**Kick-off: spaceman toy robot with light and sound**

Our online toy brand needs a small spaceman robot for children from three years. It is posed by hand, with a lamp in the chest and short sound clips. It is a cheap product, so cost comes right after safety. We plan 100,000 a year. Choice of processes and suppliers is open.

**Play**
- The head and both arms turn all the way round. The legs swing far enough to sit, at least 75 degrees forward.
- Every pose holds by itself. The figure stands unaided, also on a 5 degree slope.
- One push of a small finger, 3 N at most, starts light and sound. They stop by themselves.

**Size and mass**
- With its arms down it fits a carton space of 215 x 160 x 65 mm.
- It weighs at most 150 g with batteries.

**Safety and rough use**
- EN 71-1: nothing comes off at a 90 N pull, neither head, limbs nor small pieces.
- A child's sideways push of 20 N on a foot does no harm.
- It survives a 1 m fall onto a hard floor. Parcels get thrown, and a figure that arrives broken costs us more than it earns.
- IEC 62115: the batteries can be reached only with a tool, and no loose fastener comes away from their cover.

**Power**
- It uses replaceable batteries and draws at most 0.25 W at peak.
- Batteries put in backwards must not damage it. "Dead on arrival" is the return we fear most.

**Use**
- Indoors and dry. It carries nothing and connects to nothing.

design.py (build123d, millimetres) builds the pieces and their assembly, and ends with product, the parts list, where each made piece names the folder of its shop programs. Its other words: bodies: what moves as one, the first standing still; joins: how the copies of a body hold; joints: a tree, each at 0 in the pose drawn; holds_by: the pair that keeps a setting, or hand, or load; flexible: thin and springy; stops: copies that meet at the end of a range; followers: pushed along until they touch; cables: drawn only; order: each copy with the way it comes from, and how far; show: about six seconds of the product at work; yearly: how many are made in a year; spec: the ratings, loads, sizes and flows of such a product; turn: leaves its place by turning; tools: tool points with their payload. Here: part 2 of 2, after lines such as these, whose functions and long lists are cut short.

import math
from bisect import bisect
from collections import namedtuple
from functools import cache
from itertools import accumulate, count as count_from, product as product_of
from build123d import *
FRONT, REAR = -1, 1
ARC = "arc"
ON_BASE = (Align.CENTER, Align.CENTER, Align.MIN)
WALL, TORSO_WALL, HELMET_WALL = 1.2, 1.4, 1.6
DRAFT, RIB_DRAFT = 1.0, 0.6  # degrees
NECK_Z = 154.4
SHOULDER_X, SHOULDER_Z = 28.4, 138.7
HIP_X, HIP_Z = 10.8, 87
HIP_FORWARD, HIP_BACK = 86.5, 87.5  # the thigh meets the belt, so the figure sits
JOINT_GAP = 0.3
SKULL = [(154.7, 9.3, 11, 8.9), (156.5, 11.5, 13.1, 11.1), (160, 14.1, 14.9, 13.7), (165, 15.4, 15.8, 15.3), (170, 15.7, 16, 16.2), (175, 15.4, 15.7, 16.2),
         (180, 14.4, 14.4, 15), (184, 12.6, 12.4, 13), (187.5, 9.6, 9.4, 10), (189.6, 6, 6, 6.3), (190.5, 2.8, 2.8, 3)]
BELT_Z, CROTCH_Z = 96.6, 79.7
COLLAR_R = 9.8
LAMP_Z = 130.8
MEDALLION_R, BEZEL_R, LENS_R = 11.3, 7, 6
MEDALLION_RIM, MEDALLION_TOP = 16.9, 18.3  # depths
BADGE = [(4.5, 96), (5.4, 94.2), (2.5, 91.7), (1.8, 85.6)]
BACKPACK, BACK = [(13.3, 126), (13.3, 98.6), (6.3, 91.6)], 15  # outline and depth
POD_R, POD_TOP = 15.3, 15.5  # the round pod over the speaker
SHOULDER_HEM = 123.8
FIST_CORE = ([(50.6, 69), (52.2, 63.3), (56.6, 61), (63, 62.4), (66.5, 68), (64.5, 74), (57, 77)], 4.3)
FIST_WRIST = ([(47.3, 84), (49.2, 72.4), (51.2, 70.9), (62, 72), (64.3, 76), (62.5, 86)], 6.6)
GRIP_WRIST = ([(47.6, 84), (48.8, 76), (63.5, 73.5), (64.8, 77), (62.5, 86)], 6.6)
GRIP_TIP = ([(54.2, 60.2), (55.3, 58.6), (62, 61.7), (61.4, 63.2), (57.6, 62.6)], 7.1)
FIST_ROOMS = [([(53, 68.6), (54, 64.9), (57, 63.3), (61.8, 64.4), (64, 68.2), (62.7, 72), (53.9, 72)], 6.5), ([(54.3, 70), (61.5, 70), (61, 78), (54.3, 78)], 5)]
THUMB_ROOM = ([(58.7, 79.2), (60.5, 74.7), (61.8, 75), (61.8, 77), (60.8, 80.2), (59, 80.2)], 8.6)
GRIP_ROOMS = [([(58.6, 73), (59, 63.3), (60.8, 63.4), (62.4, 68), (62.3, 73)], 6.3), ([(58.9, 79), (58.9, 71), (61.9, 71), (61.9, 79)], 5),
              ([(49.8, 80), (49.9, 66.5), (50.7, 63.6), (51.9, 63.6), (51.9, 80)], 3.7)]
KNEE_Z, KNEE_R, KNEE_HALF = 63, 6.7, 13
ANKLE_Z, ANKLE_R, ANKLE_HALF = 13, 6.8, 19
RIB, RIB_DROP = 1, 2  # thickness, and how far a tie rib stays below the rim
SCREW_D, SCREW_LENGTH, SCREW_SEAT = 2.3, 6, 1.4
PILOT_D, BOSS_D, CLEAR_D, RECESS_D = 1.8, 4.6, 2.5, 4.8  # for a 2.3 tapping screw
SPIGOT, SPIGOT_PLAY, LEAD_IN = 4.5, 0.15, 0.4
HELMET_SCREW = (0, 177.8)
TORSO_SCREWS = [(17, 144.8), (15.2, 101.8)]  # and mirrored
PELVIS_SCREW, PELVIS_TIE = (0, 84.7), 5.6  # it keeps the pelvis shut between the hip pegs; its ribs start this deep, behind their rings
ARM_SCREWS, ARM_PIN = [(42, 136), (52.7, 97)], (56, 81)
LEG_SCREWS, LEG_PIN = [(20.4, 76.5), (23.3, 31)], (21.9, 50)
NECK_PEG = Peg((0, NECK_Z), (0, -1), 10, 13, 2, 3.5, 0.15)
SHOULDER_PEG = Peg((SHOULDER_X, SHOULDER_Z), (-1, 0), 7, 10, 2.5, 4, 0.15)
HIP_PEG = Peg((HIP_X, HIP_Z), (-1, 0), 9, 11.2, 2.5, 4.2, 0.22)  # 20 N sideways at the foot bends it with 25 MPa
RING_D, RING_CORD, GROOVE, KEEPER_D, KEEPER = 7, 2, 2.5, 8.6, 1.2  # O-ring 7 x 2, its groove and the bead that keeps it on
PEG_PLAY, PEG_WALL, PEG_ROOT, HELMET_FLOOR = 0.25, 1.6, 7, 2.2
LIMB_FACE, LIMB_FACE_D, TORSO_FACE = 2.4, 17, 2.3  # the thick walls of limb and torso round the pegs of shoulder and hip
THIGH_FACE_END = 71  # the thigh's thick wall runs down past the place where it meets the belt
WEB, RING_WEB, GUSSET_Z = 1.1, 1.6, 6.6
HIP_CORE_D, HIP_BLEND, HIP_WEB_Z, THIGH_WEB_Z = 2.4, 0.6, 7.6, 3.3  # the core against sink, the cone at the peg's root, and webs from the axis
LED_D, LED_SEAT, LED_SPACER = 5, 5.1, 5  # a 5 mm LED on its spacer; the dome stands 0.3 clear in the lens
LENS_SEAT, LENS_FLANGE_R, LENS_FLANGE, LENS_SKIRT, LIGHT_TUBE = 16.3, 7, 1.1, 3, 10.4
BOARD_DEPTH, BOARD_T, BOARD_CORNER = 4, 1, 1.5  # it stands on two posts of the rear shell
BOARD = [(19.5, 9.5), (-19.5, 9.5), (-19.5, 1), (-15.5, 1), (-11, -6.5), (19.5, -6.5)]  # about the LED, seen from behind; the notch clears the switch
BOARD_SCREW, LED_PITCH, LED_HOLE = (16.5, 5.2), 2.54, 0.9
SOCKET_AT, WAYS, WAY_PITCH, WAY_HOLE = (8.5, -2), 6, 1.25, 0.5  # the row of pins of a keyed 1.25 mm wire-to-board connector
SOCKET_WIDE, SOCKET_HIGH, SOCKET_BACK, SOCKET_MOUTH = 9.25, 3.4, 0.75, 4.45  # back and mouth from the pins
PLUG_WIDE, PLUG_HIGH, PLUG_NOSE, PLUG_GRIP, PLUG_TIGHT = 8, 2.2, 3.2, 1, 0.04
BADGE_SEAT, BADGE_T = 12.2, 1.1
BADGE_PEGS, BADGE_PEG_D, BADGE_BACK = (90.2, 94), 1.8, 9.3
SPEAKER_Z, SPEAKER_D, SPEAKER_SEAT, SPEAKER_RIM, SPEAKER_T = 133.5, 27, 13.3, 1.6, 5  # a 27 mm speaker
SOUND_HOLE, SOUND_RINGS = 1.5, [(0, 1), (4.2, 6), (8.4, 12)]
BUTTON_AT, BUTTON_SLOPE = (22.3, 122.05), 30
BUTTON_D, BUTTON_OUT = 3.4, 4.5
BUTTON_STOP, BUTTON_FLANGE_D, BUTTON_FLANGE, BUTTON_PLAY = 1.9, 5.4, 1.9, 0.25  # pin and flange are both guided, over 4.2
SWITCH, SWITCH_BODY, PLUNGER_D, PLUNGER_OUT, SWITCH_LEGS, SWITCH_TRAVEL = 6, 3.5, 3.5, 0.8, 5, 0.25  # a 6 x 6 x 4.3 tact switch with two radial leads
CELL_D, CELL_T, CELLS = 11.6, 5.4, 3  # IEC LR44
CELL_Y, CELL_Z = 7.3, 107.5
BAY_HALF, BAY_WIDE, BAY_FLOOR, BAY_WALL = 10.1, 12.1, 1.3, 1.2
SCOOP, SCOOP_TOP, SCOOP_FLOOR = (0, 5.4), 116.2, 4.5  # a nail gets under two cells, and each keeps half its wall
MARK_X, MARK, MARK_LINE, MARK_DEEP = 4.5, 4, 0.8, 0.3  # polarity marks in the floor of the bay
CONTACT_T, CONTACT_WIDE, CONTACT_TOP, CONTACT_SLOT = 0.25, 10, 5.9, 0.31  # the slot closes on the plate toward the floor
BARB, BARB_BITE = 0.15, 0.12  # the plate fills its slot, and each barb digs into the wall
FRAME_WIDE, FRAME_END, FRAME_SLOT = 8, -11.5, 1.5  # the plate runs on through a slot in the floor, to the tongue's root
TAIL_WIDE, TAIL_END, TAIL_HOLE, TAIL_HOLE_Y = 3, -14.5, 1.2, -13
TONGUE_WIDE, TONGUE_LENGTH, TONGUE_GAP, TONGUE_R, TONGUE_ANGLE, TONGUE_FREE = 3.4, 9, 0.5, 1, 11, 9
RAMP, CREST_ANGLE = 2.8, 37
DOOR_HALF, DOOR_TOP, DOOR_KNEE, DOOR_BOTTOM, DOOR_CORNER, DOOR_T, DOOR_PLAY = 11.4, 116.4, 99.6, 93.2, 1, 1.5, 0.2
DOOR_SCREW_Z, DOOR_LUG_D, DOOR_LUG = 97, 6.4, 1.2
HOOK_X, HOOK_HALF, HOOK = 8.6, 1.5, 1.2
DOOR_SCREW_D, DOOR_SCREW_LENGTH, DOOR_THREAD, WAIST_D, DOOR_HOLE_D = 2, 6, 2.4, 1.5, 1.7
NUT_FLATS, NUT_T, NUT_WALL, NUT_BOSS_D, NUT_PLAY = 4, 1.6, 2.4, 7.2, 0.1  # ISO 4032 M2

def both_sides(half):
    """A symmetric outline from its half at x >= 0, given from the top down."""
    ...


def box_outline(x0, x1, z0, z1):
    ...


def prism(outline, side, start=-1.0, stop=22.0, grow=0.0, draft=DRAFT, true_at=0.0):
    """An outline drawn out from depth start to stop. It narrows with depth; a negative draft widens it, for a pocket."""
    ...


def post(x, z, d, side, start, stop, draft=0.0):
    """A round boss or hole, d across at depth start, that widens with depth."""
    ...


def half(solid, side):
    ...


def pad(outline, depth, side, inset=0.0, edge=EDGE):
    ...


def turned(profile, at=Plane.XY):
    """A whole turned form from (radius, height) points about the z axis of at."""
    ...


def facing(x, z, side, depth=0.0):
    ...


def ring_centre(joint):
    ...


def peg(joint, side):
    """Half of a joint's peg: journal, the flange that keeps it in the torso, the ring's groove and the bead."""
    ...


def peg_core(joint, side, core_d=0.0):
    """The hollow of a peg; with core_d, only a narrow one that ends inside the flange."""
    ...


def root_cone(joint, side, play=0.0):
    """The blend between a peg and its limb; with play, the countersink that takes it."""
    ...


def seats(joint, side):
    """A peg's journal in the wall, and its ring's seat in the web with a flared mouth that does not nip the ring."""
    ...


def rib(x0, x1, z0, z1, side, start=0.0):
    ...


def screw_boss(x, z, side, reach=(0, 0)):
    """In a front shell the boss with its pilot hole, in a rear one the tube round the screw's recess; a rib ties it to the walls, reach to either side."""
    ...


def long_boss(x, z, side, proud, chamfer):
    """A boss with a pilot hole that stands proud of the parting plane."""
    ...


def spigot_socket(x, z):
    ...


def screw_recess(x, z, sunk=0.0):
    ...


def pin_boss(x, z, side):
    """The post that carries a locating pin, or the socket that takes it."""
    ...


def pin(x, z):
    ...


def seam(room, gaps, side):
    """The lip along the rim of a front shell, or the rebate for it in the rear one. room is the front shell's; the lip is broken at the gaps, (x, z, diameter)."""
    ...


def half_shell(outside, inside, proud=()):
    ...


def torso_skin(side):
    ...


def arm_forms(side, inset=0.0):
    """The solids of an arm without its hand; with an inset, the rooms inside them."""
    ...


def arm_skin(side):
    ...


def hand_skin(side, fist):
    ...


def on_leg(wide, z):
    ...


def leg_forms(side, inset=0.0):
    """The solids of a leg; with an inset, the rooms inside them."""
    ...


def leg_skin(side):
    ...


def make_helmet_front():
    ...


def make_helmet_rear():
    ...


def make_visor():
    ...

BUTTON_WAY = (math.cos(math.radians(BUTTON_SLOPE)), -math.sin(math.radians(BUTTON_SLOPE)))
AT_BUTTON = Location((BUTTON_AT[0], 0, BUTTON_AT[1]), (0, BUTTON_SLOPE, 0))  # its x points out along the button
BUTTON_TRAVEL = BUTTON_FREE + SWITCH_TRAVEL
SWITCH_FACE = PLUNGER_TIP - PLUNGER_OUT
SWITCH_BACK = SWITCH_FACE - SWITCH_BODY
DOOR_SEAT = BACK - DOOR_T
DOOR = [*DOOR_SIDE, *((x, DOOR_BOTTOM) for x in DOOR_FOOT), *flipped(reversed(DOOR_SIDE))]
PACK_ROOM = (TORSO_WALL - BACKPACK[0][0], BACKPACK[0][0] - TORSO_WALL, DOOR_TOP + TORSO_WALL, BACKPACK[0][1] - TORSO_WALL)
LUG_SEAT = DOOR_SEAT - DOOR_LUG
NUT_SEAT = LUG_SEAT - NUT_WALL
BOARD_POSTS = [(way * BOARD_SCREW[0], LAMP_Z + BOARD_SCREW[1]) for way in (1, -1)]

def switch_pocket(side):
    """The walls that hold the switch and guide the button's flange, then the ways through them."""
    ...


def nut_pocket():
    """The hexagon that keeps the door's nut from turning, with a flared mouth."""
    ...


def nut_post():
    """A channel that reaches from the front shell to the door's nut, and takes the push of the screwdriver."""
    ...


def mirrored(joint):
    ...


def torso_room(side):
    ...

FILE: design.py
def battery_bay():
    """The well for the cells with a T slot for a contact at each end and a scoop for a nail, and the seat of the door."""
    low, high = CELL_Z - BAY_WIDE / 2, CELL_Z + BAY_WIDE / 2
    with BuildPart() as bay:
        add(prism(box_outline(-BAY_HALF, BAY_HALF, low, high), REAR, BAY_FLOOR, BACK, draft=-RIB_DRAFT, true_at=BAY_FLOOR))
        inner, slot, lap = BAY_HALF - CONTACT_SLOT, CONTACT_WIDE / 2 + BARB - BARB_BITE, CONTACT_WIDE / 2 - 0.8
        for way in (-1, 1):
            for up in (-1, 1):
                outline = [(inner - RIB, lap), (inner, lap), (inner, slot), (BAY_HALF + 0.5, slot), (BAY_HALF + 0.5, BAY_WIDE / 2 + 0.5), (inner - RIB, BAY_WIDE / 2 + 0.5)]
                add(prism([(way * x, CELL_Z + up * z) for x, z in outline], REAR, 0, CELL_Y + 2.5, draft=RIB_DRAFT, true_at=CELL_Y - 4), mode=Mode.SUBTRACT)
            add(prism(box_outline(way * (BAY_HALF - FRAME_SLOT), way * (BAY_HALF - 0.02), CELL_Z - FRAME_WIDE / 2 - 0.1, CELL_Z + FRAME_WIDE / 2 + 0.1), REAR, -1, BAY_FLOOR + 0.1, draft=0))
        for x, wide, high_mark in ((MARK_X, MARK, MARK_LINE), (-MARK_X, MARK, MARK_LINE), (-MARK_X, MARK_LINE, MARK)):
            add(prism(box_outline(x - wide / 2, x + wide / 2, CELL_Z - high_mark / 2, CELL_Z + high_mark / 2), REAR, BAY_FLOOR - MARK_DEEP, BAY_FLOOR + 0.1, draft=-5))
        add(prism(DOOR, REAR, DOOR_SEAT, BACK + 1, DOOR_PLAY, -DRAFT, DOOR_SEAT))
        add(prism(box_outline(*SCOOP, high - 1, SCOOP_TOP), REAR, SCOOP_FLOOR, BACK, draft=-DRAFT, true_at=DOOR_SEAT))
        add([prism(box_outline(x - HOOK_HALF - 0.3, x + HOOK_HALF + 0.3, high - 1, DOOR_TOP - 0.1), REAR, DOOR_SEAT - 2.3, BACK, draft=-DRAFT, true_at=DOOR_SEAT) for x in (-HOOK_X, HOOK_X)])
        add(post(0, DOOR_SCREW_Z, DOOR_LUG_D + 0.4, REAR, LUG_SEAT, BACK, DRAFT))
        r = DOOR_SCREW_D / 2 + 0.15
        add(turned([(0, NUT_SEAT - 0.1), (r, NUT_SEAT - 0.1), (r + 0.03, LUG_SEAT - LEAD_IN), (r + LEAD_IN + 0.13, LUG_SEAT + 0.1), (0, LUG_SEAT + 0.1)], facing(0, DOOR_SCREW_Z, REAR)))
    return bay.part


@cache
def torso(side):
    joints = [NECK_PEG, SHOULDER_PEG, mirrored(SHOULDER_PEG), HIP_PEG, mirrored(HIP_PEG)]
    gaps = [NECK_PEG.d + 4, *[2 * GUSSET_Z + WEB] * 4]
    lip = seam(torso_room(FRONT), [*((*joint.at, gap) for joint, gap in zip(joints, gaps)), (*BUTTON_AT, SWITCH + 4), *((way * HIP_X, CROTCH_Z, HIP_PEG.d + 1) for way in (-1, 1))], side)
    screws = [(way * x, z) for x, z in TORSO_SCREWS for way in (-1, 1)]
    if side == FRONT:
        posts = [*(long_boss(x, z, side, SPIGOT, LEAD_IN) for x, z in (*screws, PELVIS_SCREW)), nut_post()]
    else:
        posts = [long_boss(x, z, side, BOARD_DEPTH - BOARD_T, 0.1) for x, z in BOARD_POSTS]
    with BuildPart() as outside:
        add(torso_skin(side))
        if side == FRONT:
            add(post(0, LAMP_Z, 2 * LENS_R + 0.2, side, LENS_SEAT - 0.3, 20, DRAFT), mode=Mode.SUBTRACT)
            add(prism(both_sides(BADGE), side, BADGE_SEAT, 15, 0.1, -DRAFT, BADGE_SEAT), mode=Mode.SUBTRACT)
            add([post(0, z, BADGE_PEG_D + 0.2, side, BADGE_BACK - 0.5, 14) for z in BADGE_PEGS], mode=Mode.SUBTRACT)
        else:
            add([battery_bay(), *(screw_recess(x, z, SPIGOT) for x, z in (*screws, PELVIS_SCREW))], mode=Mode.SUBTRACT)
            spots = [(r * math.sin(2 * math.pi * k / n), SPEAKER_Z + r * math.cos(2 * math.pi * k / n)) for r, n in SOUND_RINGS for k in range(n)]
            add([post(x, z, SOUND_HOLE, side, POD_TOP - TORSO_WALL - 0.2, 17) for x, z in spots], mode=Mode.SUBTRACT)
    with BuildPart() as inside:
        add(torso_room(side))
        walls, ways = switch_pocket(side)
        if side == FRONT:
            lamp, tube = facing(0, LAMP_Z, side), LENS_FLANGE_R + 0.1
            add(turned([(0, 8), (MEDALLION_R - WALL, 8), (MEDALLION_R - WALL - 0.15, MEDALLION_RIM - WALL - 0.1), (tube + 0.5, LENS_SEAT), (0, LENS_SEAT)], lamp))
            add(turned([(tube + 0.1, LIGHT_TUBE), (tube + 1, LIGHT_TUBE), (tube + 1.15, 18), (tube - 0.03, 18)], lamp), mode=Mode.SUBTRACT)  # light tube
            add([post(0, z, BADGE_PEG_D + 2.2, side, BADGE_BACK, 14, DRAFT) for z in BADGE_PEGS], mode=Mode.SUBTRACT)
        else:
            pod, seat = facing(0, SPEAKER_Z, side), SPEAKER_D / 2 + 0.15
            add(prism(box_outline(*PACK_ROOM), side, 5, BACK - TORSO_WALL, true_at=DOOR_SEAT))
            add(turned([(seat - 0.5, SPEAKER_SEAT - 3), (seat + 1, SPEAKER_SEAT - 3), (seat + 1.1, 15), (seat - 0.5, 15)], pod), mode=Mode.SUBTRACT)  # ring rib
            add(turned([(0, 5), (seat + 0.5, 5), (seat + 0.5, 5.1), (seat + 0.08, 6), (seat, SPEAKER_SEAT), (seat - 1.3, SPEAKER_SEAT), (seat - 1.5, POD_TOP - TORSO_WALL), (0, POD_TOP - TORSO_WALL)], pod))
            add([prism(box_outline(x - HOOK_HALF - 0.5, x + HOOK_HALF + 0.5, CELL_Z, DOOR_TOP + HOOK + 0.4), side, 5, DOOR_SEAT + DOOR_PLAY, true_at=DOOR_SEAT) for x in (-HOOK_X, HOOK_X)])
            add(rib(-BAY_HALF - BAY_WALL, BAY_HALF + BAY_WALL, CELL_Z - BAY_WIDE / 2 - BAY_WALL, CELL_Z + BAY_WIDE / 2 + BAY_WALL, side), mode=Mode.SUBTRACT)
            add(rib(SCOOP[0] - BAY_WALL, SCOOP[1] + BAY_WALL, CELL_Z, SCOOP_TOP + BAY_WALL, side, SCOOP_FLOOR - BAY_WALL), mode=Mode.SUBTRACT)
            x, z = TORSO_SCREWS[-1]
            add([rib(way * (BAY_HALF + 0.5), way * x, z - 1.4, z + 2.8, side, 1) for way in (-1, 1)], mode=Mode.SUBTRACT)  # ties the screw's tube to the bay
            add(post(0, DOOR_SCREW_Z, NUT_BOSS_D, side, NUT_SEAT - NUT_T, 15, DRAFT), mode=Mode.SUBTRACT)
            add(post(0, DOOR_SCREW_Z, DOOR_LUG_D + 2.8, side, LUG_SEAT - WALL, 15, DRAFT), mode=Mode.SUBTRACT)
            walls += [*(screw_boss(x, z, side) for x, z in screws), post(*PELVIS_SCREW, RECESS_D + 2 * WALL, side, SPIGOT, 22, DRAFT)]
            ways += [*nut_pocket(), *(spigot_socket(x, z) for x, z in screws)]
        neck_z, shoulder_x, hip_x, t = ring_centre(NECK_PEG)[1], ring_centre(SHOULDER_PEG)[0], ring_centre(HIP_PEG)[0], RING_WEB / 2
        walls += [rib(-COLLAR_R + 1, COLLAR_R - 1, neck_z - t, neck_z + t, side)]
        for way in (-1, 1):
            walls += [rib(way * (COLLAR_R - 1.9), way * (COLLAR_R - 0.5), neck_z - t - 0.2, NECK_Z, side), rib(way * (shoulder_x - t), way * (shoulder_x + t), 120, 152, side),
                      rib(way * (hip_x - t), way * (hip_x + t), CROTCH_Z, HIP_Z + HIP_WEB_Z, side)]
            walls += [rib(way * (SHOULDER_X - TORSO_FACE), way * SHOULDER_X, SHOULDER_Z - GUSSET_Z, SHOULDER_Z + GUSSET_Z, side),
                      rib(way * (HIP_X - TORSO_FACE), way * (HIP_X + 1), CROTCH_Z, HIP_Z + GUSSET_Z + WEB / 2, side)]
            walls += [rib(way * (BOSS_D - RIB) / 2, way * hip_x, PELVIS_SCREW[1] - WEB / 2, PELVIS_SCREW[1] + WEB / 2, side, PELVIS_TIE)]
            walls += [rib(way * hip_x, way * HIP_X, HIP_Z + GUSSET_Z - WEB / 2, HIP_Z + GUSSET_Z + WEB / 2 - 0.1, side, 0.5)]
            walls += [rib(way * shoulder_x, way * SHOULDER_X, z - WEB / 2, z + WEB / 2, side, 0.5) for z in (SHOULDER_Z - GUSSET_Z, SHOULDER_Z + GUSSET_Z)]
        add([*walls, *posts], mode=Mode.SUBTRACT)
        add([*ways, *(seat for joint in joints for seat in seats(joint, side))])
        add([root_cone(joint, side, PEG_PLAY) for joint in joints[-2:]])
    proud = [half(solid, -side) for solid in posts]
    return (outside.part, [inside.part], [*lip, *proud]) if side == FRONT else (outside.part, [inside.part, *lip], proud)


def make_torso_front():
    return half_shell(*torso(FRONT))


def make_torso_rear():
    return half_shell(*torso(REAR))


@cache
def sleeve(side):
    """What both arms share: outside and room from the shoulder to the cuff."""
    with BuildPart() as outside:
        add(arm_skin(side))
        add(peg(SHOULDER_PEG, side))
        if side == REAR:
            add([screw_recess(x, z) for x, z in ARM_SCREWS], mode=Mode.SUBTRACT)
    with BuildPart() as room:
        add(arm_forms(side, WALL))
    return outside.part, room.part


@cache
def arm_room(side, fist):
    with BuildPart() as room:
        add(sleeve(side)[1])
        add(pad(*(FIST_WRIST if fist else GRIP_WRIST), side, WALL))
        add([pad(outline, depth, side, edge=0) for outline, depth in ([*FIST_ROOMS, *[THUMB_ROOM] * (side == FRONT)] if fist else GRIP_ROOMS)])
    return room.part


@cache
def arm(side, fist):
    lip = seam(arm_room(FRONT, fist), [(*SHOULDER_PEG.at, LIMB_FACE_D)], side)
    with BuildPart() as outside:
        add(sleeve(side)[0])
        add(hand_skin(side, fist))
    with BuildPart() as inside:
        add(arm_room(side, fist))
        rise = (SHOULDER_PEG.d - PEG_WALL) / 2
        add([rib(SHOULDER_X, SHOULDER_X + PEG_ROOT, z - WEB / 2, z + WEB / 2, side) for z in (SHOULDER_Z - rise, SHOULDER_Z + rise)], mode=Mode.SUBTRACT)  # gussets behind the peg
        add(rib(SHOULDER_X, SHOULDER_X + JOINT_GAP + LIMB_FACE, SHOULDER_HEM, NECK_Z, side), mode=Mode.SUBTRACT)
        add([*(screw_boss(x, z, side, (18, 18)) for x, z in ARM_SCREWS), pin_boss(*ARM_PIN, side)], mode=Mode.SUBTRACT)
    return (outside.part, [inside.part], [*lip, pin(*ARM_PIN)]) if side == FRONT else (outside.part, [inside.part, *lip], [])


def make_left_arm_front():
    return half_shell(*arm(FRONT, True))


def make_left_arm_rear():
    return half_shell(*arm(REAR, True))


def make_right_arm_front():
    return mirror(half_shell(*arm(FRONT, False)), Plane.YZ)


def make_right_arm_rear():
    return mirror(half_shell(*arm(REAR, False)), Plane.YZ)


@cache
def leg_room(side):
    with BuildPart() as room:
        add(leg_forms(side, WALL))
        split(bisect_by=Plane((0, 0, WALL), z_dir=(0, -side * math.tan(math.radians(DRAFT * 0.7)), 1)), keep=Keep.TOP)
    return room.part


@cache
def leg(side):
    lip = seam(leg_room(FRONT), [(HIP_X, z, LIMB_FACE_D + 1) for z in (HIP_Z, THIGH_FACE_END + LIMB_FACE_D / 2)], side)
    with BuildPart() as outside:
        add(leg_skin(side))
        add([peg(HIP_PEG, side), root_cone(HIP_PEG, side)])
        if side == REAR:
            add([screw_recess(x, z) for x, z in LEG_SCREWS], mode=Mode.SUBTRACT)
    with BuildPart() as inside:
        add(leg_room(side))
        add(rib(HIP_X, HIP_X + JOINT_GAP + LIMB_FACE, THIGH_FACE_END, BELT_Z, side), mode=Mode.SUBTRACT)
        add([rib(HIP_X, on_leg(KNEE_HALF, HIP_Z), z - WEB / 2, z + WEB / 2, side) for z in (HIP_Z - THIGH_WEB_Z, HIP_Z + THIGH_WEB_Z)], mode=Mode.SUBTRACT)  # they tie the peg to the far wall
        add(peg_core(HIP_PEG, side, HIP_CORE_D))
        add([*(screw_boss(x, z, side, (18, 18)) for x, z in LEG_SCREWS), pin_boss(*LEG_PIN, side)], mode=Mode.SUBTRACT)
    return (outside.part, [inside.part], [*lip, pin(*LEG_PIN)]) if side == FRONT else (outside.part, [inside.part, *lip], [])


@cache
def make_left_leg_front():
    return half_shell(*leg(FRONT))


@cache
def make_left_leg_rear():
    return half_shell(*leg(REAR))


def make_right_leg_front():
    return mirror(make_left_leg_front(), Plane.YZ)


def make_right_leg_rear():
    return mirror(make_left_leg_rear(), Plane.YZ)


# ---------------------------------------------------------------- small pieces, each about its own origin


def make_chest_lens():
    """z = 0 is the face of the flange that bears on the medallion. Its skirt is glued into the light tube."""
    top, hole = MEDALLION_TOP - LENS_SEAT, LED_SEAT / 2
    with BuildPart() as lens:
        with BuildSketch(Plane.XZ):
            with BuildLine():
                Polyline((LENS_R - 0.05, top - 0.6), (LENS_R, 0), (LENS_FLANGE_R - 0.05, 0), (LENS_FLANGE_R, -LENS_SKIRT), (LENS_FLANGE_R - LENS_FLANGE, -LENS_SKIRT),
                         (LENS_FLANGE_R - LENS_FLANGE - 0.05, -LENS_FLANGE), (hole + 1, -LENS_FLANGE), (hole + 0.03, 0.1), (hole, top - 0.5), (hole + 0.35, top - 0.15))
                RadiusArc((hole + 0.35, top - 0.15), (LENS_R - 0.05, top - 0.6), 9)
            make_face()
        revolve(axis=Axis.Z)
    return lens.part


def make_pelvis_badge(staked=True):
    """z = 0 is its back. The pegs are headed hot inside the pelvis."""
    reach, head_d, head = BADGE_SEAT - BADGE_BACK, 3, 0.8
    with BuildPart() as badge:
        with BuildSketch():
            Polygon(*((x, z - BADGE_PEGS[0]) for x, z in reversed(both_sides(BADGE))), align=None)
        extrude(amount=BADGE_T, taper=8)
        with Locations(*((0, z - BADGE_PEGS[0]) for z in BADGE_PEGS)):
            Cylinder(BADGE_PEG_D / 2, reach + (0 if staked else head * (head_d / BADGE_PEG_D) ** 2), align=(Align.CENTER, Align.CENTER, Align.MAX))
            if staked:
                with Locations((0, 0, -reach - head / 2)):
                    Cylinder(head_d / 2, head)
    return badge.part


def make_button():
    """z = 0 is the face of the flange that keeps it in."""
    with BuildPart() as button:
        with BuildSketch():
            Circle(BUTTON_D / 2)
        extrude(amount=BUTTON_STOP + BUTTON_OUT, taper=0.6)
        fillet(button.faces().sort_by(Axis.Z)[-1].edges(), 0.4)
        Cylinder(BUTTON_FLANGE_D / 2, BUTTON_FLANGE, align=(Align.CENTER, Align.CENTER, Align.MAX))
    return button.part


def make_battery_door():
    """. z = 0 is its inner face, and the origin lies on the screw."""
    with BuildPart() as door:
        with BuildSketch():
            Polygon(*((-x, z - DOOR_SCREW_Z) for x, z in DOOR), align=None)
        extrude(amount=DOOR_T, taper=2 * DRAFT)
        with BuildSketch():
            Circle(DOOR_LUG_D / 2)
            with Locations((0, DOOR_TOP - DOOR_SCREW_Z)), GridLocations(2 * HOOK_X, 0, 2, 1):
                Rectangle(2 * HOOK_HALF, 2 * HOOK)
        extrude(amount=-DOOR_LUG, taper=2 * DRAFT)
        with Locations((0, 0, DOOR_T)):
            CounterBoreHole(DOOR_HOLE_D / 2, 2.15, DOOR_T)
    return door.part


TONGUE_BEND, CREST_BEND = (math.radians(angle) * (TONGUE_R + 0.5 * CONTACT_T) for angle in (TONGUE_ANGLE, CREST_ANGLE))  # bend allowances
TONGUE_ROOT = -(2 * TONGUE_R + CONTACT_T) * math.sin(math.radians(TONGUE_ANGLE)) - TONGUE_LENGTH * math.cos(math.radians(TONGUE_ANGLE))
TONGUE_FLAT = TONGUE_BEND + TONGUE_LENGTH + CREST_BEND + RAMP


def contact_outline():
    """Plate, barbs, frame and solder tail of a cell contact, about the axis of the cells."""
    side, floor, frame, tail = CONTACT_WIDE / 2, BAY_FLOOR - CELL_Y, FRAME_WIDE / 2, TAIL_WIDE / 2
    return both_sides([(side - 0.6, CONTACT_TOP), (side, CONTACT_TOP - 0.6), (side, -3.1), (side + BARB, -3.2), (side + BARB, -4.6), (side - 0.1, floor),
                       (frame, floor), (frame, FRAME_END + 0.6), (frame - 0.6, FRAME_END), (tail, FRAME_END), (tail, TAIL_END + 0.6), (tail - 0.6, TAIL_END)])


def tongue_slot():
    """The U that frees the tongue of a contact."""
    inner, outer, root, tip = TONGUE_WIDE / 2, TONGUE_WIDE / 2 + TONGUE_GAP, TONGUE_ROOT - 0.3, TONGUE_ROOT + TONGUE_FLAT
    return [(-outer, root), (-inner, root), (-inner, tip), (inner, tip), (inner, root), (outer, root), (outer, tip + TONGUE_GAP), (-outer, tip + TONGUE_GAP)]


def make_cell_contact():
    """. The tongue is drawn as the cells press it back."""
    with BuildPart() as contact:
        with BuildSketch():
            Polygon(*reversed(contact_outline()), align=None)
            with Locations((0, TAIL_HOLE_Y)):
                Circle(TAIL_HOLE / 2, mode=Mode.SUBTRACT)
        extrude(amount=CONTACT_T)
        with BuildSketch():
            Polygon(*tongue_slot(), align=None)
            with Locations((0, TONGUE_ROOT + TONGUE_FLAT / 2)):
                Rectangle(TONGUE_WIDE, TONGUE_FLAT)
        extrude(amount=CONTACT_T, mode=Mode.SUBTRACT)
        root = contact.faces().filter_by(Plane.XZ).filter_by(lambda f: abs(f.center().Y - TONGUE_ROOT) < 1e-6)[0]
        knee, crest = Axis((0, TONGUE_ROOT, CONTACT_T + TONGUE_R), (1, 0, 0)), Axis((0, TONGUE_ROOT + TONGUE_LENGTH, -TONGUE_R), (-1, 0, 0))
        end = root.translate((0, TONGUE_LENGTH, 0))
        tongue = [Solid.extrude(root, (0, TONGUE_LENGTH, 0)), Solid.revolve(end, CREST_ANGLE, crest), Solid.extrude(end, (0, RAMP, 0)).rotate(crest, CREST_ANGLE)]
        add([Solid.revolve(root, TONGUE_ANGLE, knee), *(solid.rotate(knee, TONGUE_ANGLE) for solid in tongue)])
    return contact.part


def make_sound_board():
    """. The bare board about its LED; LED and socket stand on the underside."""
    with BuildPart() as board:
        with BuildSketch() as plan:
            Polygon(*BOARD, align=None)
            fillet(plan.vertices(), BOARD_CORNER)
            with Locations((0, BOARD_SCREW[1])), GridLocations(2 * BOARD_SCREW[0], 0, 2, 1):
                Circle(CLEAR_D / 2, mode=Mode.SUBTRACT)
            with GridLocations(LED_PITCH, 0, 2, 1):
                Circle(LED_HOLE / 2, mode=Mode.SUBTRACT)
            with Locations(SOCKET_AT), GridLocations(WAY_PITCH, 0, WAYS, 1):
                Circle(WAY_HOLE / 2, mode=Mode.SUBTRACT)
        extrude(amount=BOARD_T)
    return board.part


# ---------------------------------------------------------------- bought parts


def make_led():
    with BuildPart() as led:
        Cylinder(2.9, 1, align=ON_BASE)
        Cylinder(LED_D / 2, 8.6, align=ON_BASE)
        fillet(led.faces().sort_by(Axis.Z)[-1].edges(), LED_D / 2 - 0.1)
        with GridLocations(LED_PITCH, 0, 2, 1):
            Box(0.5, 0.5, LED_SPACER + BOARD_T + 1, align=(Align.CENTER, Align.CENTER, Align.MAX))  # leads, clipped
    return led.part


def make_led_spacer():
    with BuildPart() as spacer:
        Cylinder(LED_D / 2, LED_SPACER, align=ON_BASE)
        with GridLocations(LED_PITCH, 0, 2, 1):
            Cylinder(LED_HOLE / 2, LED_SPACER, align=ON_BASE, mode=Mode.SUBTRACT)
    return spacer.part


def plug_nose(tight=0.0):
    """The section of the plug, across the mouth of its socket; two ribs key it."""
    with BuildSketch(Plane.XZ.offset(SOCKET_MOUTH)) as nose:
        with Locations((0, SOCKET_HIGH / 2)):
            Rectangle(PLUG_WIDE + tight, PLUG_HIGH + tight)
        with Locations((0, (SOCKET_HIGH + PLUG_HIGH) / 2)), GridLocations(PLUG_WIDE - 2, 0, 2, 1):
            Rectangle(0.6, 0.6)
    return nose.sketch


def make_board_socket():
    """. It lies on z = 0 about its row of pins, and opens toward -y."""
    with BuildPart() as socket:
        with Locations((0, SOCKET_BACK)):
            Box(SOCKET_WIDE, SOCKET_BACK + SOCKET_MOUTH, SOCKET_HIGH, align=(Align.CENTER, Align.MAX, Align.MIN))
        extrude(plug_nose(), amount=-PLUG_NOSE, mode=Mode.SUBTRACT)
        with GridLocations(WAY_PITCH, 0, WAYS, 1):
            Box(0.3, 0.3, BOARD_T + 1, align=(Align.CENTER, Align.CENTER, Align.MAX))
    return socket.part


def make_lead_plug():
    """. It has the origin of its socket."""
    with BuildPart() as plug:
        extrude(plug_nose(PLUG_TIGHT), amount=-PLUG_NOSE)
        with Locations((0, -SOCKET_MOUTH, SOCKET_HIGH / 2)):
            Box(SOCKET_WIDE, PLUG_GRIP, SOCKET_HIGH - 0.4, align=(Align.CENTER, Align.MAX, Align.CENTER))
    return plug.part


SPEAKER_TAGS = [(-3, -9.5), (3, -9.5)]
SPEAKER_TAG_TOP = 3.4


def make_speaker():
    """. z = 0 is the rim on the side of the cone."""
    r = SPEAKER_D / 2
    with BuildPart() as speaker:
        add(turned([(0, 0.5), (3, 0.9, ARC), (5, 1.7), (r - 1.5, 0.4), (r - 1.5, 0), (r, 0), (r, SPEAKER_RIM), (r - 1.5, SPEAKER_RIM), (7.5, 2.8), (6.5, 2.8), (6.5, SPEAKER_T), (0, SPEAKER_T)]))
        with Locations(*((x, y, SPEAKER_RIM) for x, y in SPEAKER_TAGS)):
            Box(2.4, 2.4, SPEAKER_TAG_TOP - SPEAKER_RIM, align=ON_BASE)
    return speaker.part


def make_switch_body():
    """. z = 0 is its back."""
    with BuildPart() as switch:
        Box(SWITCH, SWITCH, SWITCH_BODY, align=ON_BASE)
        with Locations((0, 0, SWITCH_BODY)):
            Hole(PLUNGER_D / 2 + 0.05, 1 + SWITCH_TRAVEL)
        with GridLocations(SWITCH_LEGS, 0, 2, 1):
            Box(0.7, 0.3, 3, align=(Align.CENTER, Align.CENTER, Align.MAX))
    return switch.part


def make_switch_plunger():
    """. z = 0 is the switch's face."""
    with BuildPart() as plunger:
        with Locations((0, 0, -1)):
            Cylinder(PLUNGER_D / 2, PLUNGER_OUT + 1, align=ON_BASE)
    return plunger.part


def make_cell():
    """LR44: the can is plus, at z = 0."""
    with BuildPart() as cell:
        Cylinder(CELL_D / 2, CELL_T - 0.4, align=ON_BASE)
        fillet(cell.edges().filter_by(GeomType.CIRCLE), 0.4)
        Cylinder(4.4, CELL_T, align=ON_BASE)
    return cell.part


def pan_screw(d, length, head_d, head, point):
    with BuildPart() as screw:
        add(turned([(0, -length), (d / 2 - point * 0.5, -length), (d / 2, point - length), (d / 2, 0), (head_d / 2, 0), (head_d / 2, head * 0.55), (head_d * 0.33, head), (0, head)]))
        with BuildSketch(Plane.XY.offset(head)):
            Rectangle(d, 0.5)
            Rectangle(0.5, d)
        extrude(amount=-head * 0.7, mode=Mode.SUBTRACT)
    return screw.part


def make_shell_screw():
    return pan_screw(SCREW_D, SCREW_LENGTH, 4.4, 1.9, 1.8)


def make_door_screw():
    """. Its shank is waisted between head and thread."""
    waist = DOOR_SCREW_LENGTH - DOOR_THREAD
    with BuildPart() as screw:
        add(pan_screw(DOOR_SCREW_D, DOOR_SCREW_LENGTH, 4, 1.6, 0.25))
        add(turned([(WAIST_D / 2, 0), (DOOR_SCREW_D, 0), (DOOR_SCREW_D, -waist), (WAIST_D / 2, -waist)]), mode=Mode.SUBTRACT)
    return screw.part


def make_door_nut():
    with BuildPart() as nut:
        with BuildSketch():
            RegularPolygon(NUT_FLATS / 2, 6, major_radius=False)
            Circle(DOOR_SCREW_D / 2, mode=Mode.SUBTRACT)
        extrude(amount=NUT_T)
    return nut.part


def make_friction_ring():
    """. It is drawn free; its seat squeezes it."""
    with BuildPart() as ring:
        Torus((RING_D + RING_CORD) / 2, RING_CORD / 2)
    return ring.part


# ---------------------------------------------------------------- assembly

PEGS = {"head": NECK_PEG, "left arm": SHOULDER_PEG, "right arm": mirrored(SHOULDER_PEG), "left leg": HIP_PEG, "right leg": mirrored(HIP_PEG)}
LIMB_SCREWS = {f"{hand} {limb}": [(way * x, z) for x, z in spots] for limb, spots in (("arm", ARM_SCREWS), ("leg", LEG_SCREWS)) for hand, way in (("left", 1), ("right", -1))}
SCREWS = {"head": [HELMET_SCREW], **LIMB_SCREWS, "torso": [*((way * x, z) for x, z in TORSO_SCREWS for way in (1, -1)), PELVIS_SCREW]}

AT_SOCKET = facing(-SOCKET_AT[0], LAMP_Z + SOCKET_AT[1], FRONT, BOARD_DEPTH).location


def on_button(along):
    return AT_BUTTON * Plane((along, 0, 0), x_dir=(0, 0, 1), z_dir=(1, 0, 0)).location


def in_bay(x, way):
    return Plane((x, CELL_Y, CELL_Z), x_dir=(0, 0, -way), z_dir=(way, 0, 0)).location


def in_groove(joint):
    (x, z), (u, w) = ring_centre(joint), joint.way
    return Plane((x, 0, z), z_dir=(u, 0, w)).location

if __name__ == "__main__":
    screw, cell, contact, ring = make_shell_screw(), make_cell(), make_cell_contact(), make_friction_ring()
    assembly = Compound(children=[
        Location() * make_torso_front(),  # Torso front-1
        Location() * make_torso_rear(),  # Torso rear-1
        Location() * make_helmet_front(),  # Helmet front-1
        Location() * make_helmet_rear(),  # Helmet rear-1
        Location() * make_visor(),  # Visor-1
        Location() * make_left_arm_front(),  # Left arm front-1
        Location() * make_left_arm_rear(),  # Left arm rear-1
        Location() * make_right_arm_front(),  # Right arm front-1
        Location() * make_right_arm_rear(),  # Right arm rear-1
        Location() * make_left_leg_front(),  # Left leg front-1
        Location() * make_left_leg_rear(),  # Left leg rear-1
        Location() * make_right_leg_front(),  # Right leg front-1
        Location() * make_right_leg_rear(),  # Right leg rear-1
        facing(0, LAMP_Z, FRONT, LENS_SEAT).location * make_chest_lens(),  # Chest lens-1
        facing(0, BADGE_PEGS[0], FRONT, BADGE_SEAT).location * make_pelvis_badge(),  # Pelvis badge-1
        facing(0, LAMP_Z, REAR, -BOARD_DEPTH).location * make_sound_board(),  # Sound board-1
        facing(0, LAMP_Z, FRONT, BOARD_DEPTH).location * make_led_spacer(),  # LED spacer-1
        facing(0, LAMP_Z, FRONT, BOARD_DEPTH + LED_SPACER).location * make_led(),  # LED-1
        AT_SOCKET * make_board_socket(),  # Board socket-1
        AT_SOCKET * make_lead_plug(),  # Lead plug-1
        facing(0, SPEAKER_Z, FRONT, -SPEAKER_SEAT).location * make_speaker(),  # Speaker-1
        on_button(-BUTTON_STOP) * make_button(),  # Button-1
        on_button(SWITCH_BACK) * make_switch_body(),  # Switch body-1
        on_button(SWITCH_FACE) * make_switch_plunger(),  # Switch plunger-1
        *[in_groove(joint) * ring for joint in PEGS.values()],  # Friction ring
        *[in_bay(way * BAY_HALF, -way) * contact for way in (-1, 1)],  # Cell contact
        *[in_bay((k - CELLS / 2) * CELL_T, 1) * cell for k in range(CELLS)],  # Cell
        facing(0, DOOR_SCREW_Z, REAR, DOOR_SEAT).location * make_battery_door(),  # Battery door-1
        facing(0, DOOR_SCREW_Z, REAR, DOOR_SEAT).location * make_door_screw(),  # Door screw-1
        facing(0, DOOR_SCREW_Z, REAR, NUT_SEAT - NUT_T).location * make_door_nut(),  # Door nut-1
        *[facing(x, z, REAR, SCREW_SEAT + SPIGOT * (link == "torso")).location * screw for link, spots in SCREWS.items() for x, z in spots],  # Shell screw
        *[facing(x, z, FRONT, BOARD_DEPTH).location * screw for x, z in BOARD_POSTS],  # Shell screw
    ])

numbers = count_from(1)
SCREW_NAMES = {link: [f"Shell screw-{next(numbers)}" for _ in spots] for link, spots in {**SCREWS, "board": BOARD_POSTS}.items()}
RINGS = {link: f"Friction ring-{k}" for k, link in enumerate(PEGS, 1)}
GREY = "#8f8da0 plastic"
SHELLS = {"head": "Helmet", **{link: link.capitalize() for link in LIMB_SCREWS}}
BEHIND, AHEAD, DOWN, RIGHT = [0, 1, 0], [0, -1, 0], [0, 0, -1], [1, 0, 0]


def moulded(name, finish=GREY, material="ABS", **more):
    return {name: {"folder": name.lower().replace(" ", "_"), "material": material, "finish": finish, **more}}


def closed(link, *between):
    """The steps that build a limb or the head aside; last, its ring is rolled over the bead."""
    u, w = PEGS[link].way
    return {"group": link, "steps": [{"put": [f"{SHELLS[link]} front-1"]}, *between, {"put": [f"{SHELLS[link]} rear-1"], "from": BEHIND, "travel": 10},
                                     {"put": SCREW_NAMES[link], "from": BEHIND, "travel": 25}, {"put": [RINGS[link]], "from": [u, 0, w], "travel": 6}]}


def friction_joint(name, link, **more):
    (x, z), (u, w), *_ = PEGS[link]
    return {"name": name, "type": "hinge", "on": "torso", "moves": link, "at": [x, 0, z], "axis": [-abs(u), 0, abs(w)], "holds_by": [RINGS[link], "Torso front-1"], **more}


def lead(number, colour, *way):
    """A 30 AWG lead from a way of the plug through (point, direction) pairs."""
    start = ((AT_SOCKET * Pos(((WAYS - 1) / 2 - number) * WAY_PITCH, -SOCKET_MOUTH - PLUG_GRIP, SOCKET_HIGH / 2)).position, DOWN)
    return {"d": 0.8, "finish": f"{colour} plastic", "through": [["torso", list(point), list(direction)] for point, direction in (start, *way)]}


def switch_leg(way):
    return (on_button(SWITCH_BACK) * Pos(way * SWITCH_LEGS / 2, 0, -3)).position, BUTTON_AXIS


def speaker_tag(number):
    x, y = SPEAKER_TAGS[number]
    return (x, SPEAKER_SEAT - SPEAKER_TAG_TOP, SPEAKER_Z + y), BEHIND


def contact_tail(way):
    return (way * (BAY_HALF - CONTACT_T / 2) - CONTACT_T / 2, CELL_Y + TAIL_HOLE_Y, CELL_Z), RIGHT


BUTTON_AXIS = [BUTTON_WAY[0], 0, BUTTON_WAY[1]]
DOOR_SWING, STRIDE = 12, 30
PULL = 90  # N, the tension test of EN 71-1; its clamp grips both halves of a limb
SPREAD = 20  # N, a child's push sideways on a foot
PULLED = [("Helmet", [0, 0, 1], [0, 0, SKULL[-1][0]]), ("Left arm", [1, 0, 0], [ARM_SCREWS[0][0], 0, SHOULDER_Z]), ("Left leg", [0, 0, -1], [LEG_SCREWS[0][0], 0, LEG_SCREWS[0][1]])]

product = {
    "name": "Spaceman toy robot with light and sound",
    "yearly": 100000,
    "pieces": {
        **{name: piece for shell in ("Torso", *SHELLS.values()) for side in ("front", "rear") for name, piece in moulded(f"{shell} {side}").items()},
        **moulded("Visor", "#0c0c0e plastic"),
        **moulded("Chest lens", "#1f9a32 plastic", "PC"),
        **moulded("Pelvis badge", "#1f8f30 plastic", set=True),
        **moulded("Button", "black plastic"),
        **moulded("Battery door"),
        "Cell contact": {"folder": "cell_contact", "material": "spring steel", "finish": "nickel", "flexible": True},
        "Sound board": {"folder": "sound_board", "material": "FR4", "finish": "green plastic"},
        "LED": {"bought": "red LED 5 mm, 2 V 20 mA, leads clipped", "finish": "#2a1414 plastic", "material": "epoxy", "grams": 0.3},
        "LED spacer": {"bought": f"nylon LED spacer {LED_D} x {LED_SPACER}", "finish": "black plastic", "material": "PA6", "grams": 0.1},
        "Board socket": {"bought": "wire-to-board socket, 6-way 1.25 mm, right angle, keyed, 1 A", "finish": "white plastic", "material": "PA6", "grams": 0.2},
        "Lead plug": {"bought": "wire-to-board plug, 6-way 1.25 mm, keyed, with crimp terminals, 1 A", "finish": "white plastic", "material": "PA6", "grams": 0.1},
        "Speaker": {"bought": "film speaker 27 mm, 100 ohm 0.25 W", "finish": "zinc steel", "material": "steel", "grams": 4.5},
        "Switch body": {"bought": "tact switch 6 x 6 x 4.3, radial leads, 12 V 50 mA, 1.6 N", "finish": "black plastic", "material": "PA6", "grams": 0.2},
        "Switch plunger": {"bought": "tact switch 6 x 6 x 4.3, radial leads, 12 V 50 mA, 1.6 N", "finish": "black plastic", "material": "PA6", "grams": 0.05},
        "Cell": {"bought": "LR44 alkaline button cell 1.5 V 120 mAh", "finish": "nickel", "material": "steel", "grams": 1.9},
        "Shell screw": {"bought": f"TAPPING {SCREW_D}x{SCREW_LENGTH}"},
        "Friction ring": {"bought": f"ORING {RING_D}x{RING_CORD}"},
        "Door screw": {"bought": f"captive pan head screw M{DOOR_SCREW_D} x {DOOR_SCREW_LENGTH}, cross recess, waisted shank", "finish": "zinc steel", "material": "steel", "grams": 0.2,
                       "threads": [{"male": True, "d": DOOR_SCREW_D, "pitch": 0.4, "from": [0, 0, DOOR_THREAD - DOOR_SCREW_LENGTH], "to": [0, 0, -DOOR_SCREW_LENGTH]}]},
        "Door nut": {"bought": f"ISO4032 M{DOOR_SCREW_D}"},
    },
    "bodies": {
        "torso": ["Torso rear-1", "Torso front-1"],
        **{link: [f"{shell} front-1", f"{shell} rear-1", *SCREW_NAMES[link], RINGS[link], *["Visor-1"] * (link == "head")] for link, shell in SHELLS.items()},
        "button": ["Button-1"],
        "plunger": ["Switch plunger-1"],
    },
    "joins": [["Pelvis badge-1", "Torso front-1", "stake"], ["Chest lens-1", "Torso front-1", "glue"], ["Speaker-1", "Torso rear-1", "glue"],
              ["LED-1", "Sound board-1", "solder"], ["Board socket-1", "Sound board-1", "solder"], ["Lead plug-1", "Board socket-1", "press"],
              ["Cell contact-1", "Torso rear-1", "press"], ["Cell contact-2", "Torso rear-1", "press"]],  # gripped at their two barbed edges only
    "joints": [
        friction_joint("neck", "head"),
        friction_joint("left shoulder", "left arm"),
        friction_joint("right shoulder", "right arm"),
        friction_joint("left hip", "left leg", range=[-HIP_BACK, HIP_FORWARD], lifted=True),
        friction_joint("right hip", "right leg", range=[-HIP_BACK, HIP_FORWARD], lifted=True),
        # The switch's dome pushes the button back, and the idle stroke stays loose
        {"name": "button", "type": "slide", "on": "torso", "moves": "button", "at": [BUTTON_AT[0], 0, BUTTON_AT[1]], "axis": [-v for v in BUTTON_AXIS], "range": [0, BUTTON_TRAVEL], "holds_by": "hand"},
        {"name": "switch", "type": "slide", "on": "torso", "moves": "plunger", "at": list(on_button(SWITCH_FACE).position), "axis": [-v for v in BUTTON_AXIS], "range": [0, SWITCH_TRAVEL]},
    ],
    "tools": [{"on": "Left arm front-1", "at": [FIST_CORE[0][2][0], 0, FIST_CORE[0][2][1]], "payload_kg": 0},
              {"on": "Right arm front-1", "at": [-GRIP_TIP[0][1][0], 0, GRIP_TIP[0][1][1]], "payload_kg": 0}],  # the hands are rigid and carry nothing
    "followers": [{"joint": "switch", "between": ["Switch plunger-1", "Button-1"], "toward": -1}],
    "stops": [*({"joint": f"{hand} hip", "at": angle, "between": [f"{hand.capitalize()} leg {side}-1", f"Torso {side}-1"]}
                for hand in ("left", "right") for angle, side in ((HIP_FORWARD, "front"), (-HIP_BACK, "rear"))),
              {"joint": "button", "at": 0, "between": ["Button-1", "Torso rear-1"]}],
    # One rail: 4.5 V from three LR44 cells (9 ohm inside when fresh, so there is no fuse), by the red and black leads; diode D2 blocks reversed cells.
    # Speaker, white leads: straight across the chip's bridge. Its 100 ohm suit button cells: a full peak is 36 mA and 0.13 W, and leaves the chip 3.8 V,
    # or 2.5 V on spent cells (3.3 V, 20 ohm); the chip needs 2.4.
    # LED: the chip's busy pin through R1, 9 mA. Switch, yellow leads: its trigger pin.
    # All six leads are crimped into one keyed plug, and all that they reach lies in the rear shell, so none crosses the seam.
    "cables": [
        lead(0, "yellow", ((-4.8, -2.3, 118.4), BEHIND), ((-2.5, 1.1, 122.5), (0.5, 0, 1)), ((5, 0.5, 127.6), RIGHT), switch_leg(-1)),
        lead(1, "yellow", ((-6.4, -1.8, 117.4), BEHIND), ((-4.8, 2.2, 122), (0.4, 0, 1)), ((7.5, 0.8, 132), RIGHT), switch_leg(1)),
        lead(2, "white", ((-7.7, -1.2, 116.2), BEHIND), ((-5.5, 3.6, 119.3), (1, 0.4, 0.6)), ((0, 5.3, 122.6), (1, 0.4, 0.5)), speaker_tag(1)),
        lead(3, "white", ((-9.2, -1.2, 116.2), BEHIND), ((-8, 4.2, 120), (0.6, 0.5, 0.8)), speaker_tag(0)),
        lead(4, "black", ((-9.6, -7.2, 115), (0.3, -0.2, -1)), ((-2, -8, 109.5), (1, 0, -0.3)), contact_tail(1)),
        lead(5, "red", ((-14.2, -5.7, 111.5), DOWN), contact_tail(-1)),
    ],
    "order": [
        closed("head", {"put": ["Visor-1"], "from": BEHIND, "travel": 20}),
        *(closed(link) for link in LIMB_SCREWS),
        {"group": "board", "steps": [{"put": ["Sound board-1"]}, {"put": ["Board socket-1", "LED spacer-1"], "from": AHEAD, "travel": 5}, {"put": ["LED-1"], "from": AHEAD, "travel": 10}]},
        {"group": "chest", "steps": [{"put": ["Torso front-1"]}, {"put": ["Pelvis badge-1"], "from": AHEAD, "travel": 10}, {"put": ["Chest lens-1"], "from": BEHIND, "travel": 30}]},
        {"put": ["Torso rear-1"]},
        {"put": ["Cell contact-1", "Cell contact-2"], "from": BEHIND, "travel": 25},
        {"put": ["Speaker-1", "Door nut-1"], "from": AHEAD, "travel": 18},
        {"put": ["Switch body-1", "Switch plunger-1"], "from": AHEAD, "travel": 8},
        {"put": ["Button-1"], "from": AHEAD, "travel": 8},
        {"put": ["@board"], "from": AHEAD, "travel": 10},
        {"put": SCREW_NAMES["board"], "from": AHEAD, "travel": 10},
        {"put": ["Lead plug-1"], "from": DOWN, "travel": 5},
        *({"put": [f"@{link}"], "from": AHEAD, "travel": 40} for link in SHELLS),
        {"put": ["@chest"], "from": AHEAD, "travel": 40},
        {"put": SCREW_NAMES["torso"], "from": BEHIND, "travel": 25},
        *({"put": [f"Cell-{k + 1}"], "from": BEHIND, "travel": 20} for k in reversed(range(CELLS))),
        {"put": ["Battery door-1"], "turn": {"at": [0, BACK, DOOR_TOP], "axis": [1, 0, 0], "angle": DOOR_SWING},
         "path": [[0, 1.5 * math.sin(math.radians(DOOR_SWING)), -1.5 * math.cos(math.radians(DOOR_SWING))], [0, 10, 0]]},
        {"put": ["Door screw-1"], "from": BEHIND, "travel": 12},
    ],
    "show": [
        {"move": {"button": BUTTON_TRAVEL}, "seconds": 0.3},
        {"light": True, "move": {"button": 0}, "seconds": 0.4},
        {"move": {"neck": 45, "left shoulder": 180, "right shoulder": -30}, "seconds": 1.3},
        {"move": {"neck": -45, "left shoulder": 0, "right shoulder": 90}, "seconds": 1.2},
        {"move": {"neck": 0, "left hip": STRIDE, "right hip": -STRIDE, "left shoulder": -40, "right shoulder": 40}, "seconds": 1},
        {"move": {"left hip": -STRIDE, "right hip": STRIDE, "left shoulder": 40, "right shoulder": -40}, "seconds": 1.1},
        {"move": {"left hip": 0, "right hip": 0, "left shoulder": 0, "right shoulder": 0}, "seconds": 0.8},
    ],
    "spec": {"size": [140, 56, 192], "grams": 100, "volts": 4.5, "watts": 0.25,
             "loads": [*({"on": f"{shell} {side}-1", "newtons": PULL / 2, "way": way, "at": at} for shell, way, at in PULLED for side in ("front", "rear")),
                       *({"on": f"Left leg {side}-1", "newtons": SPREAD / 2, "way": RIGHT, "at": [on_leg(0, ANKLE_Z), 0, ANKLE_Z]} for side in ("front", "rear"))]},
}
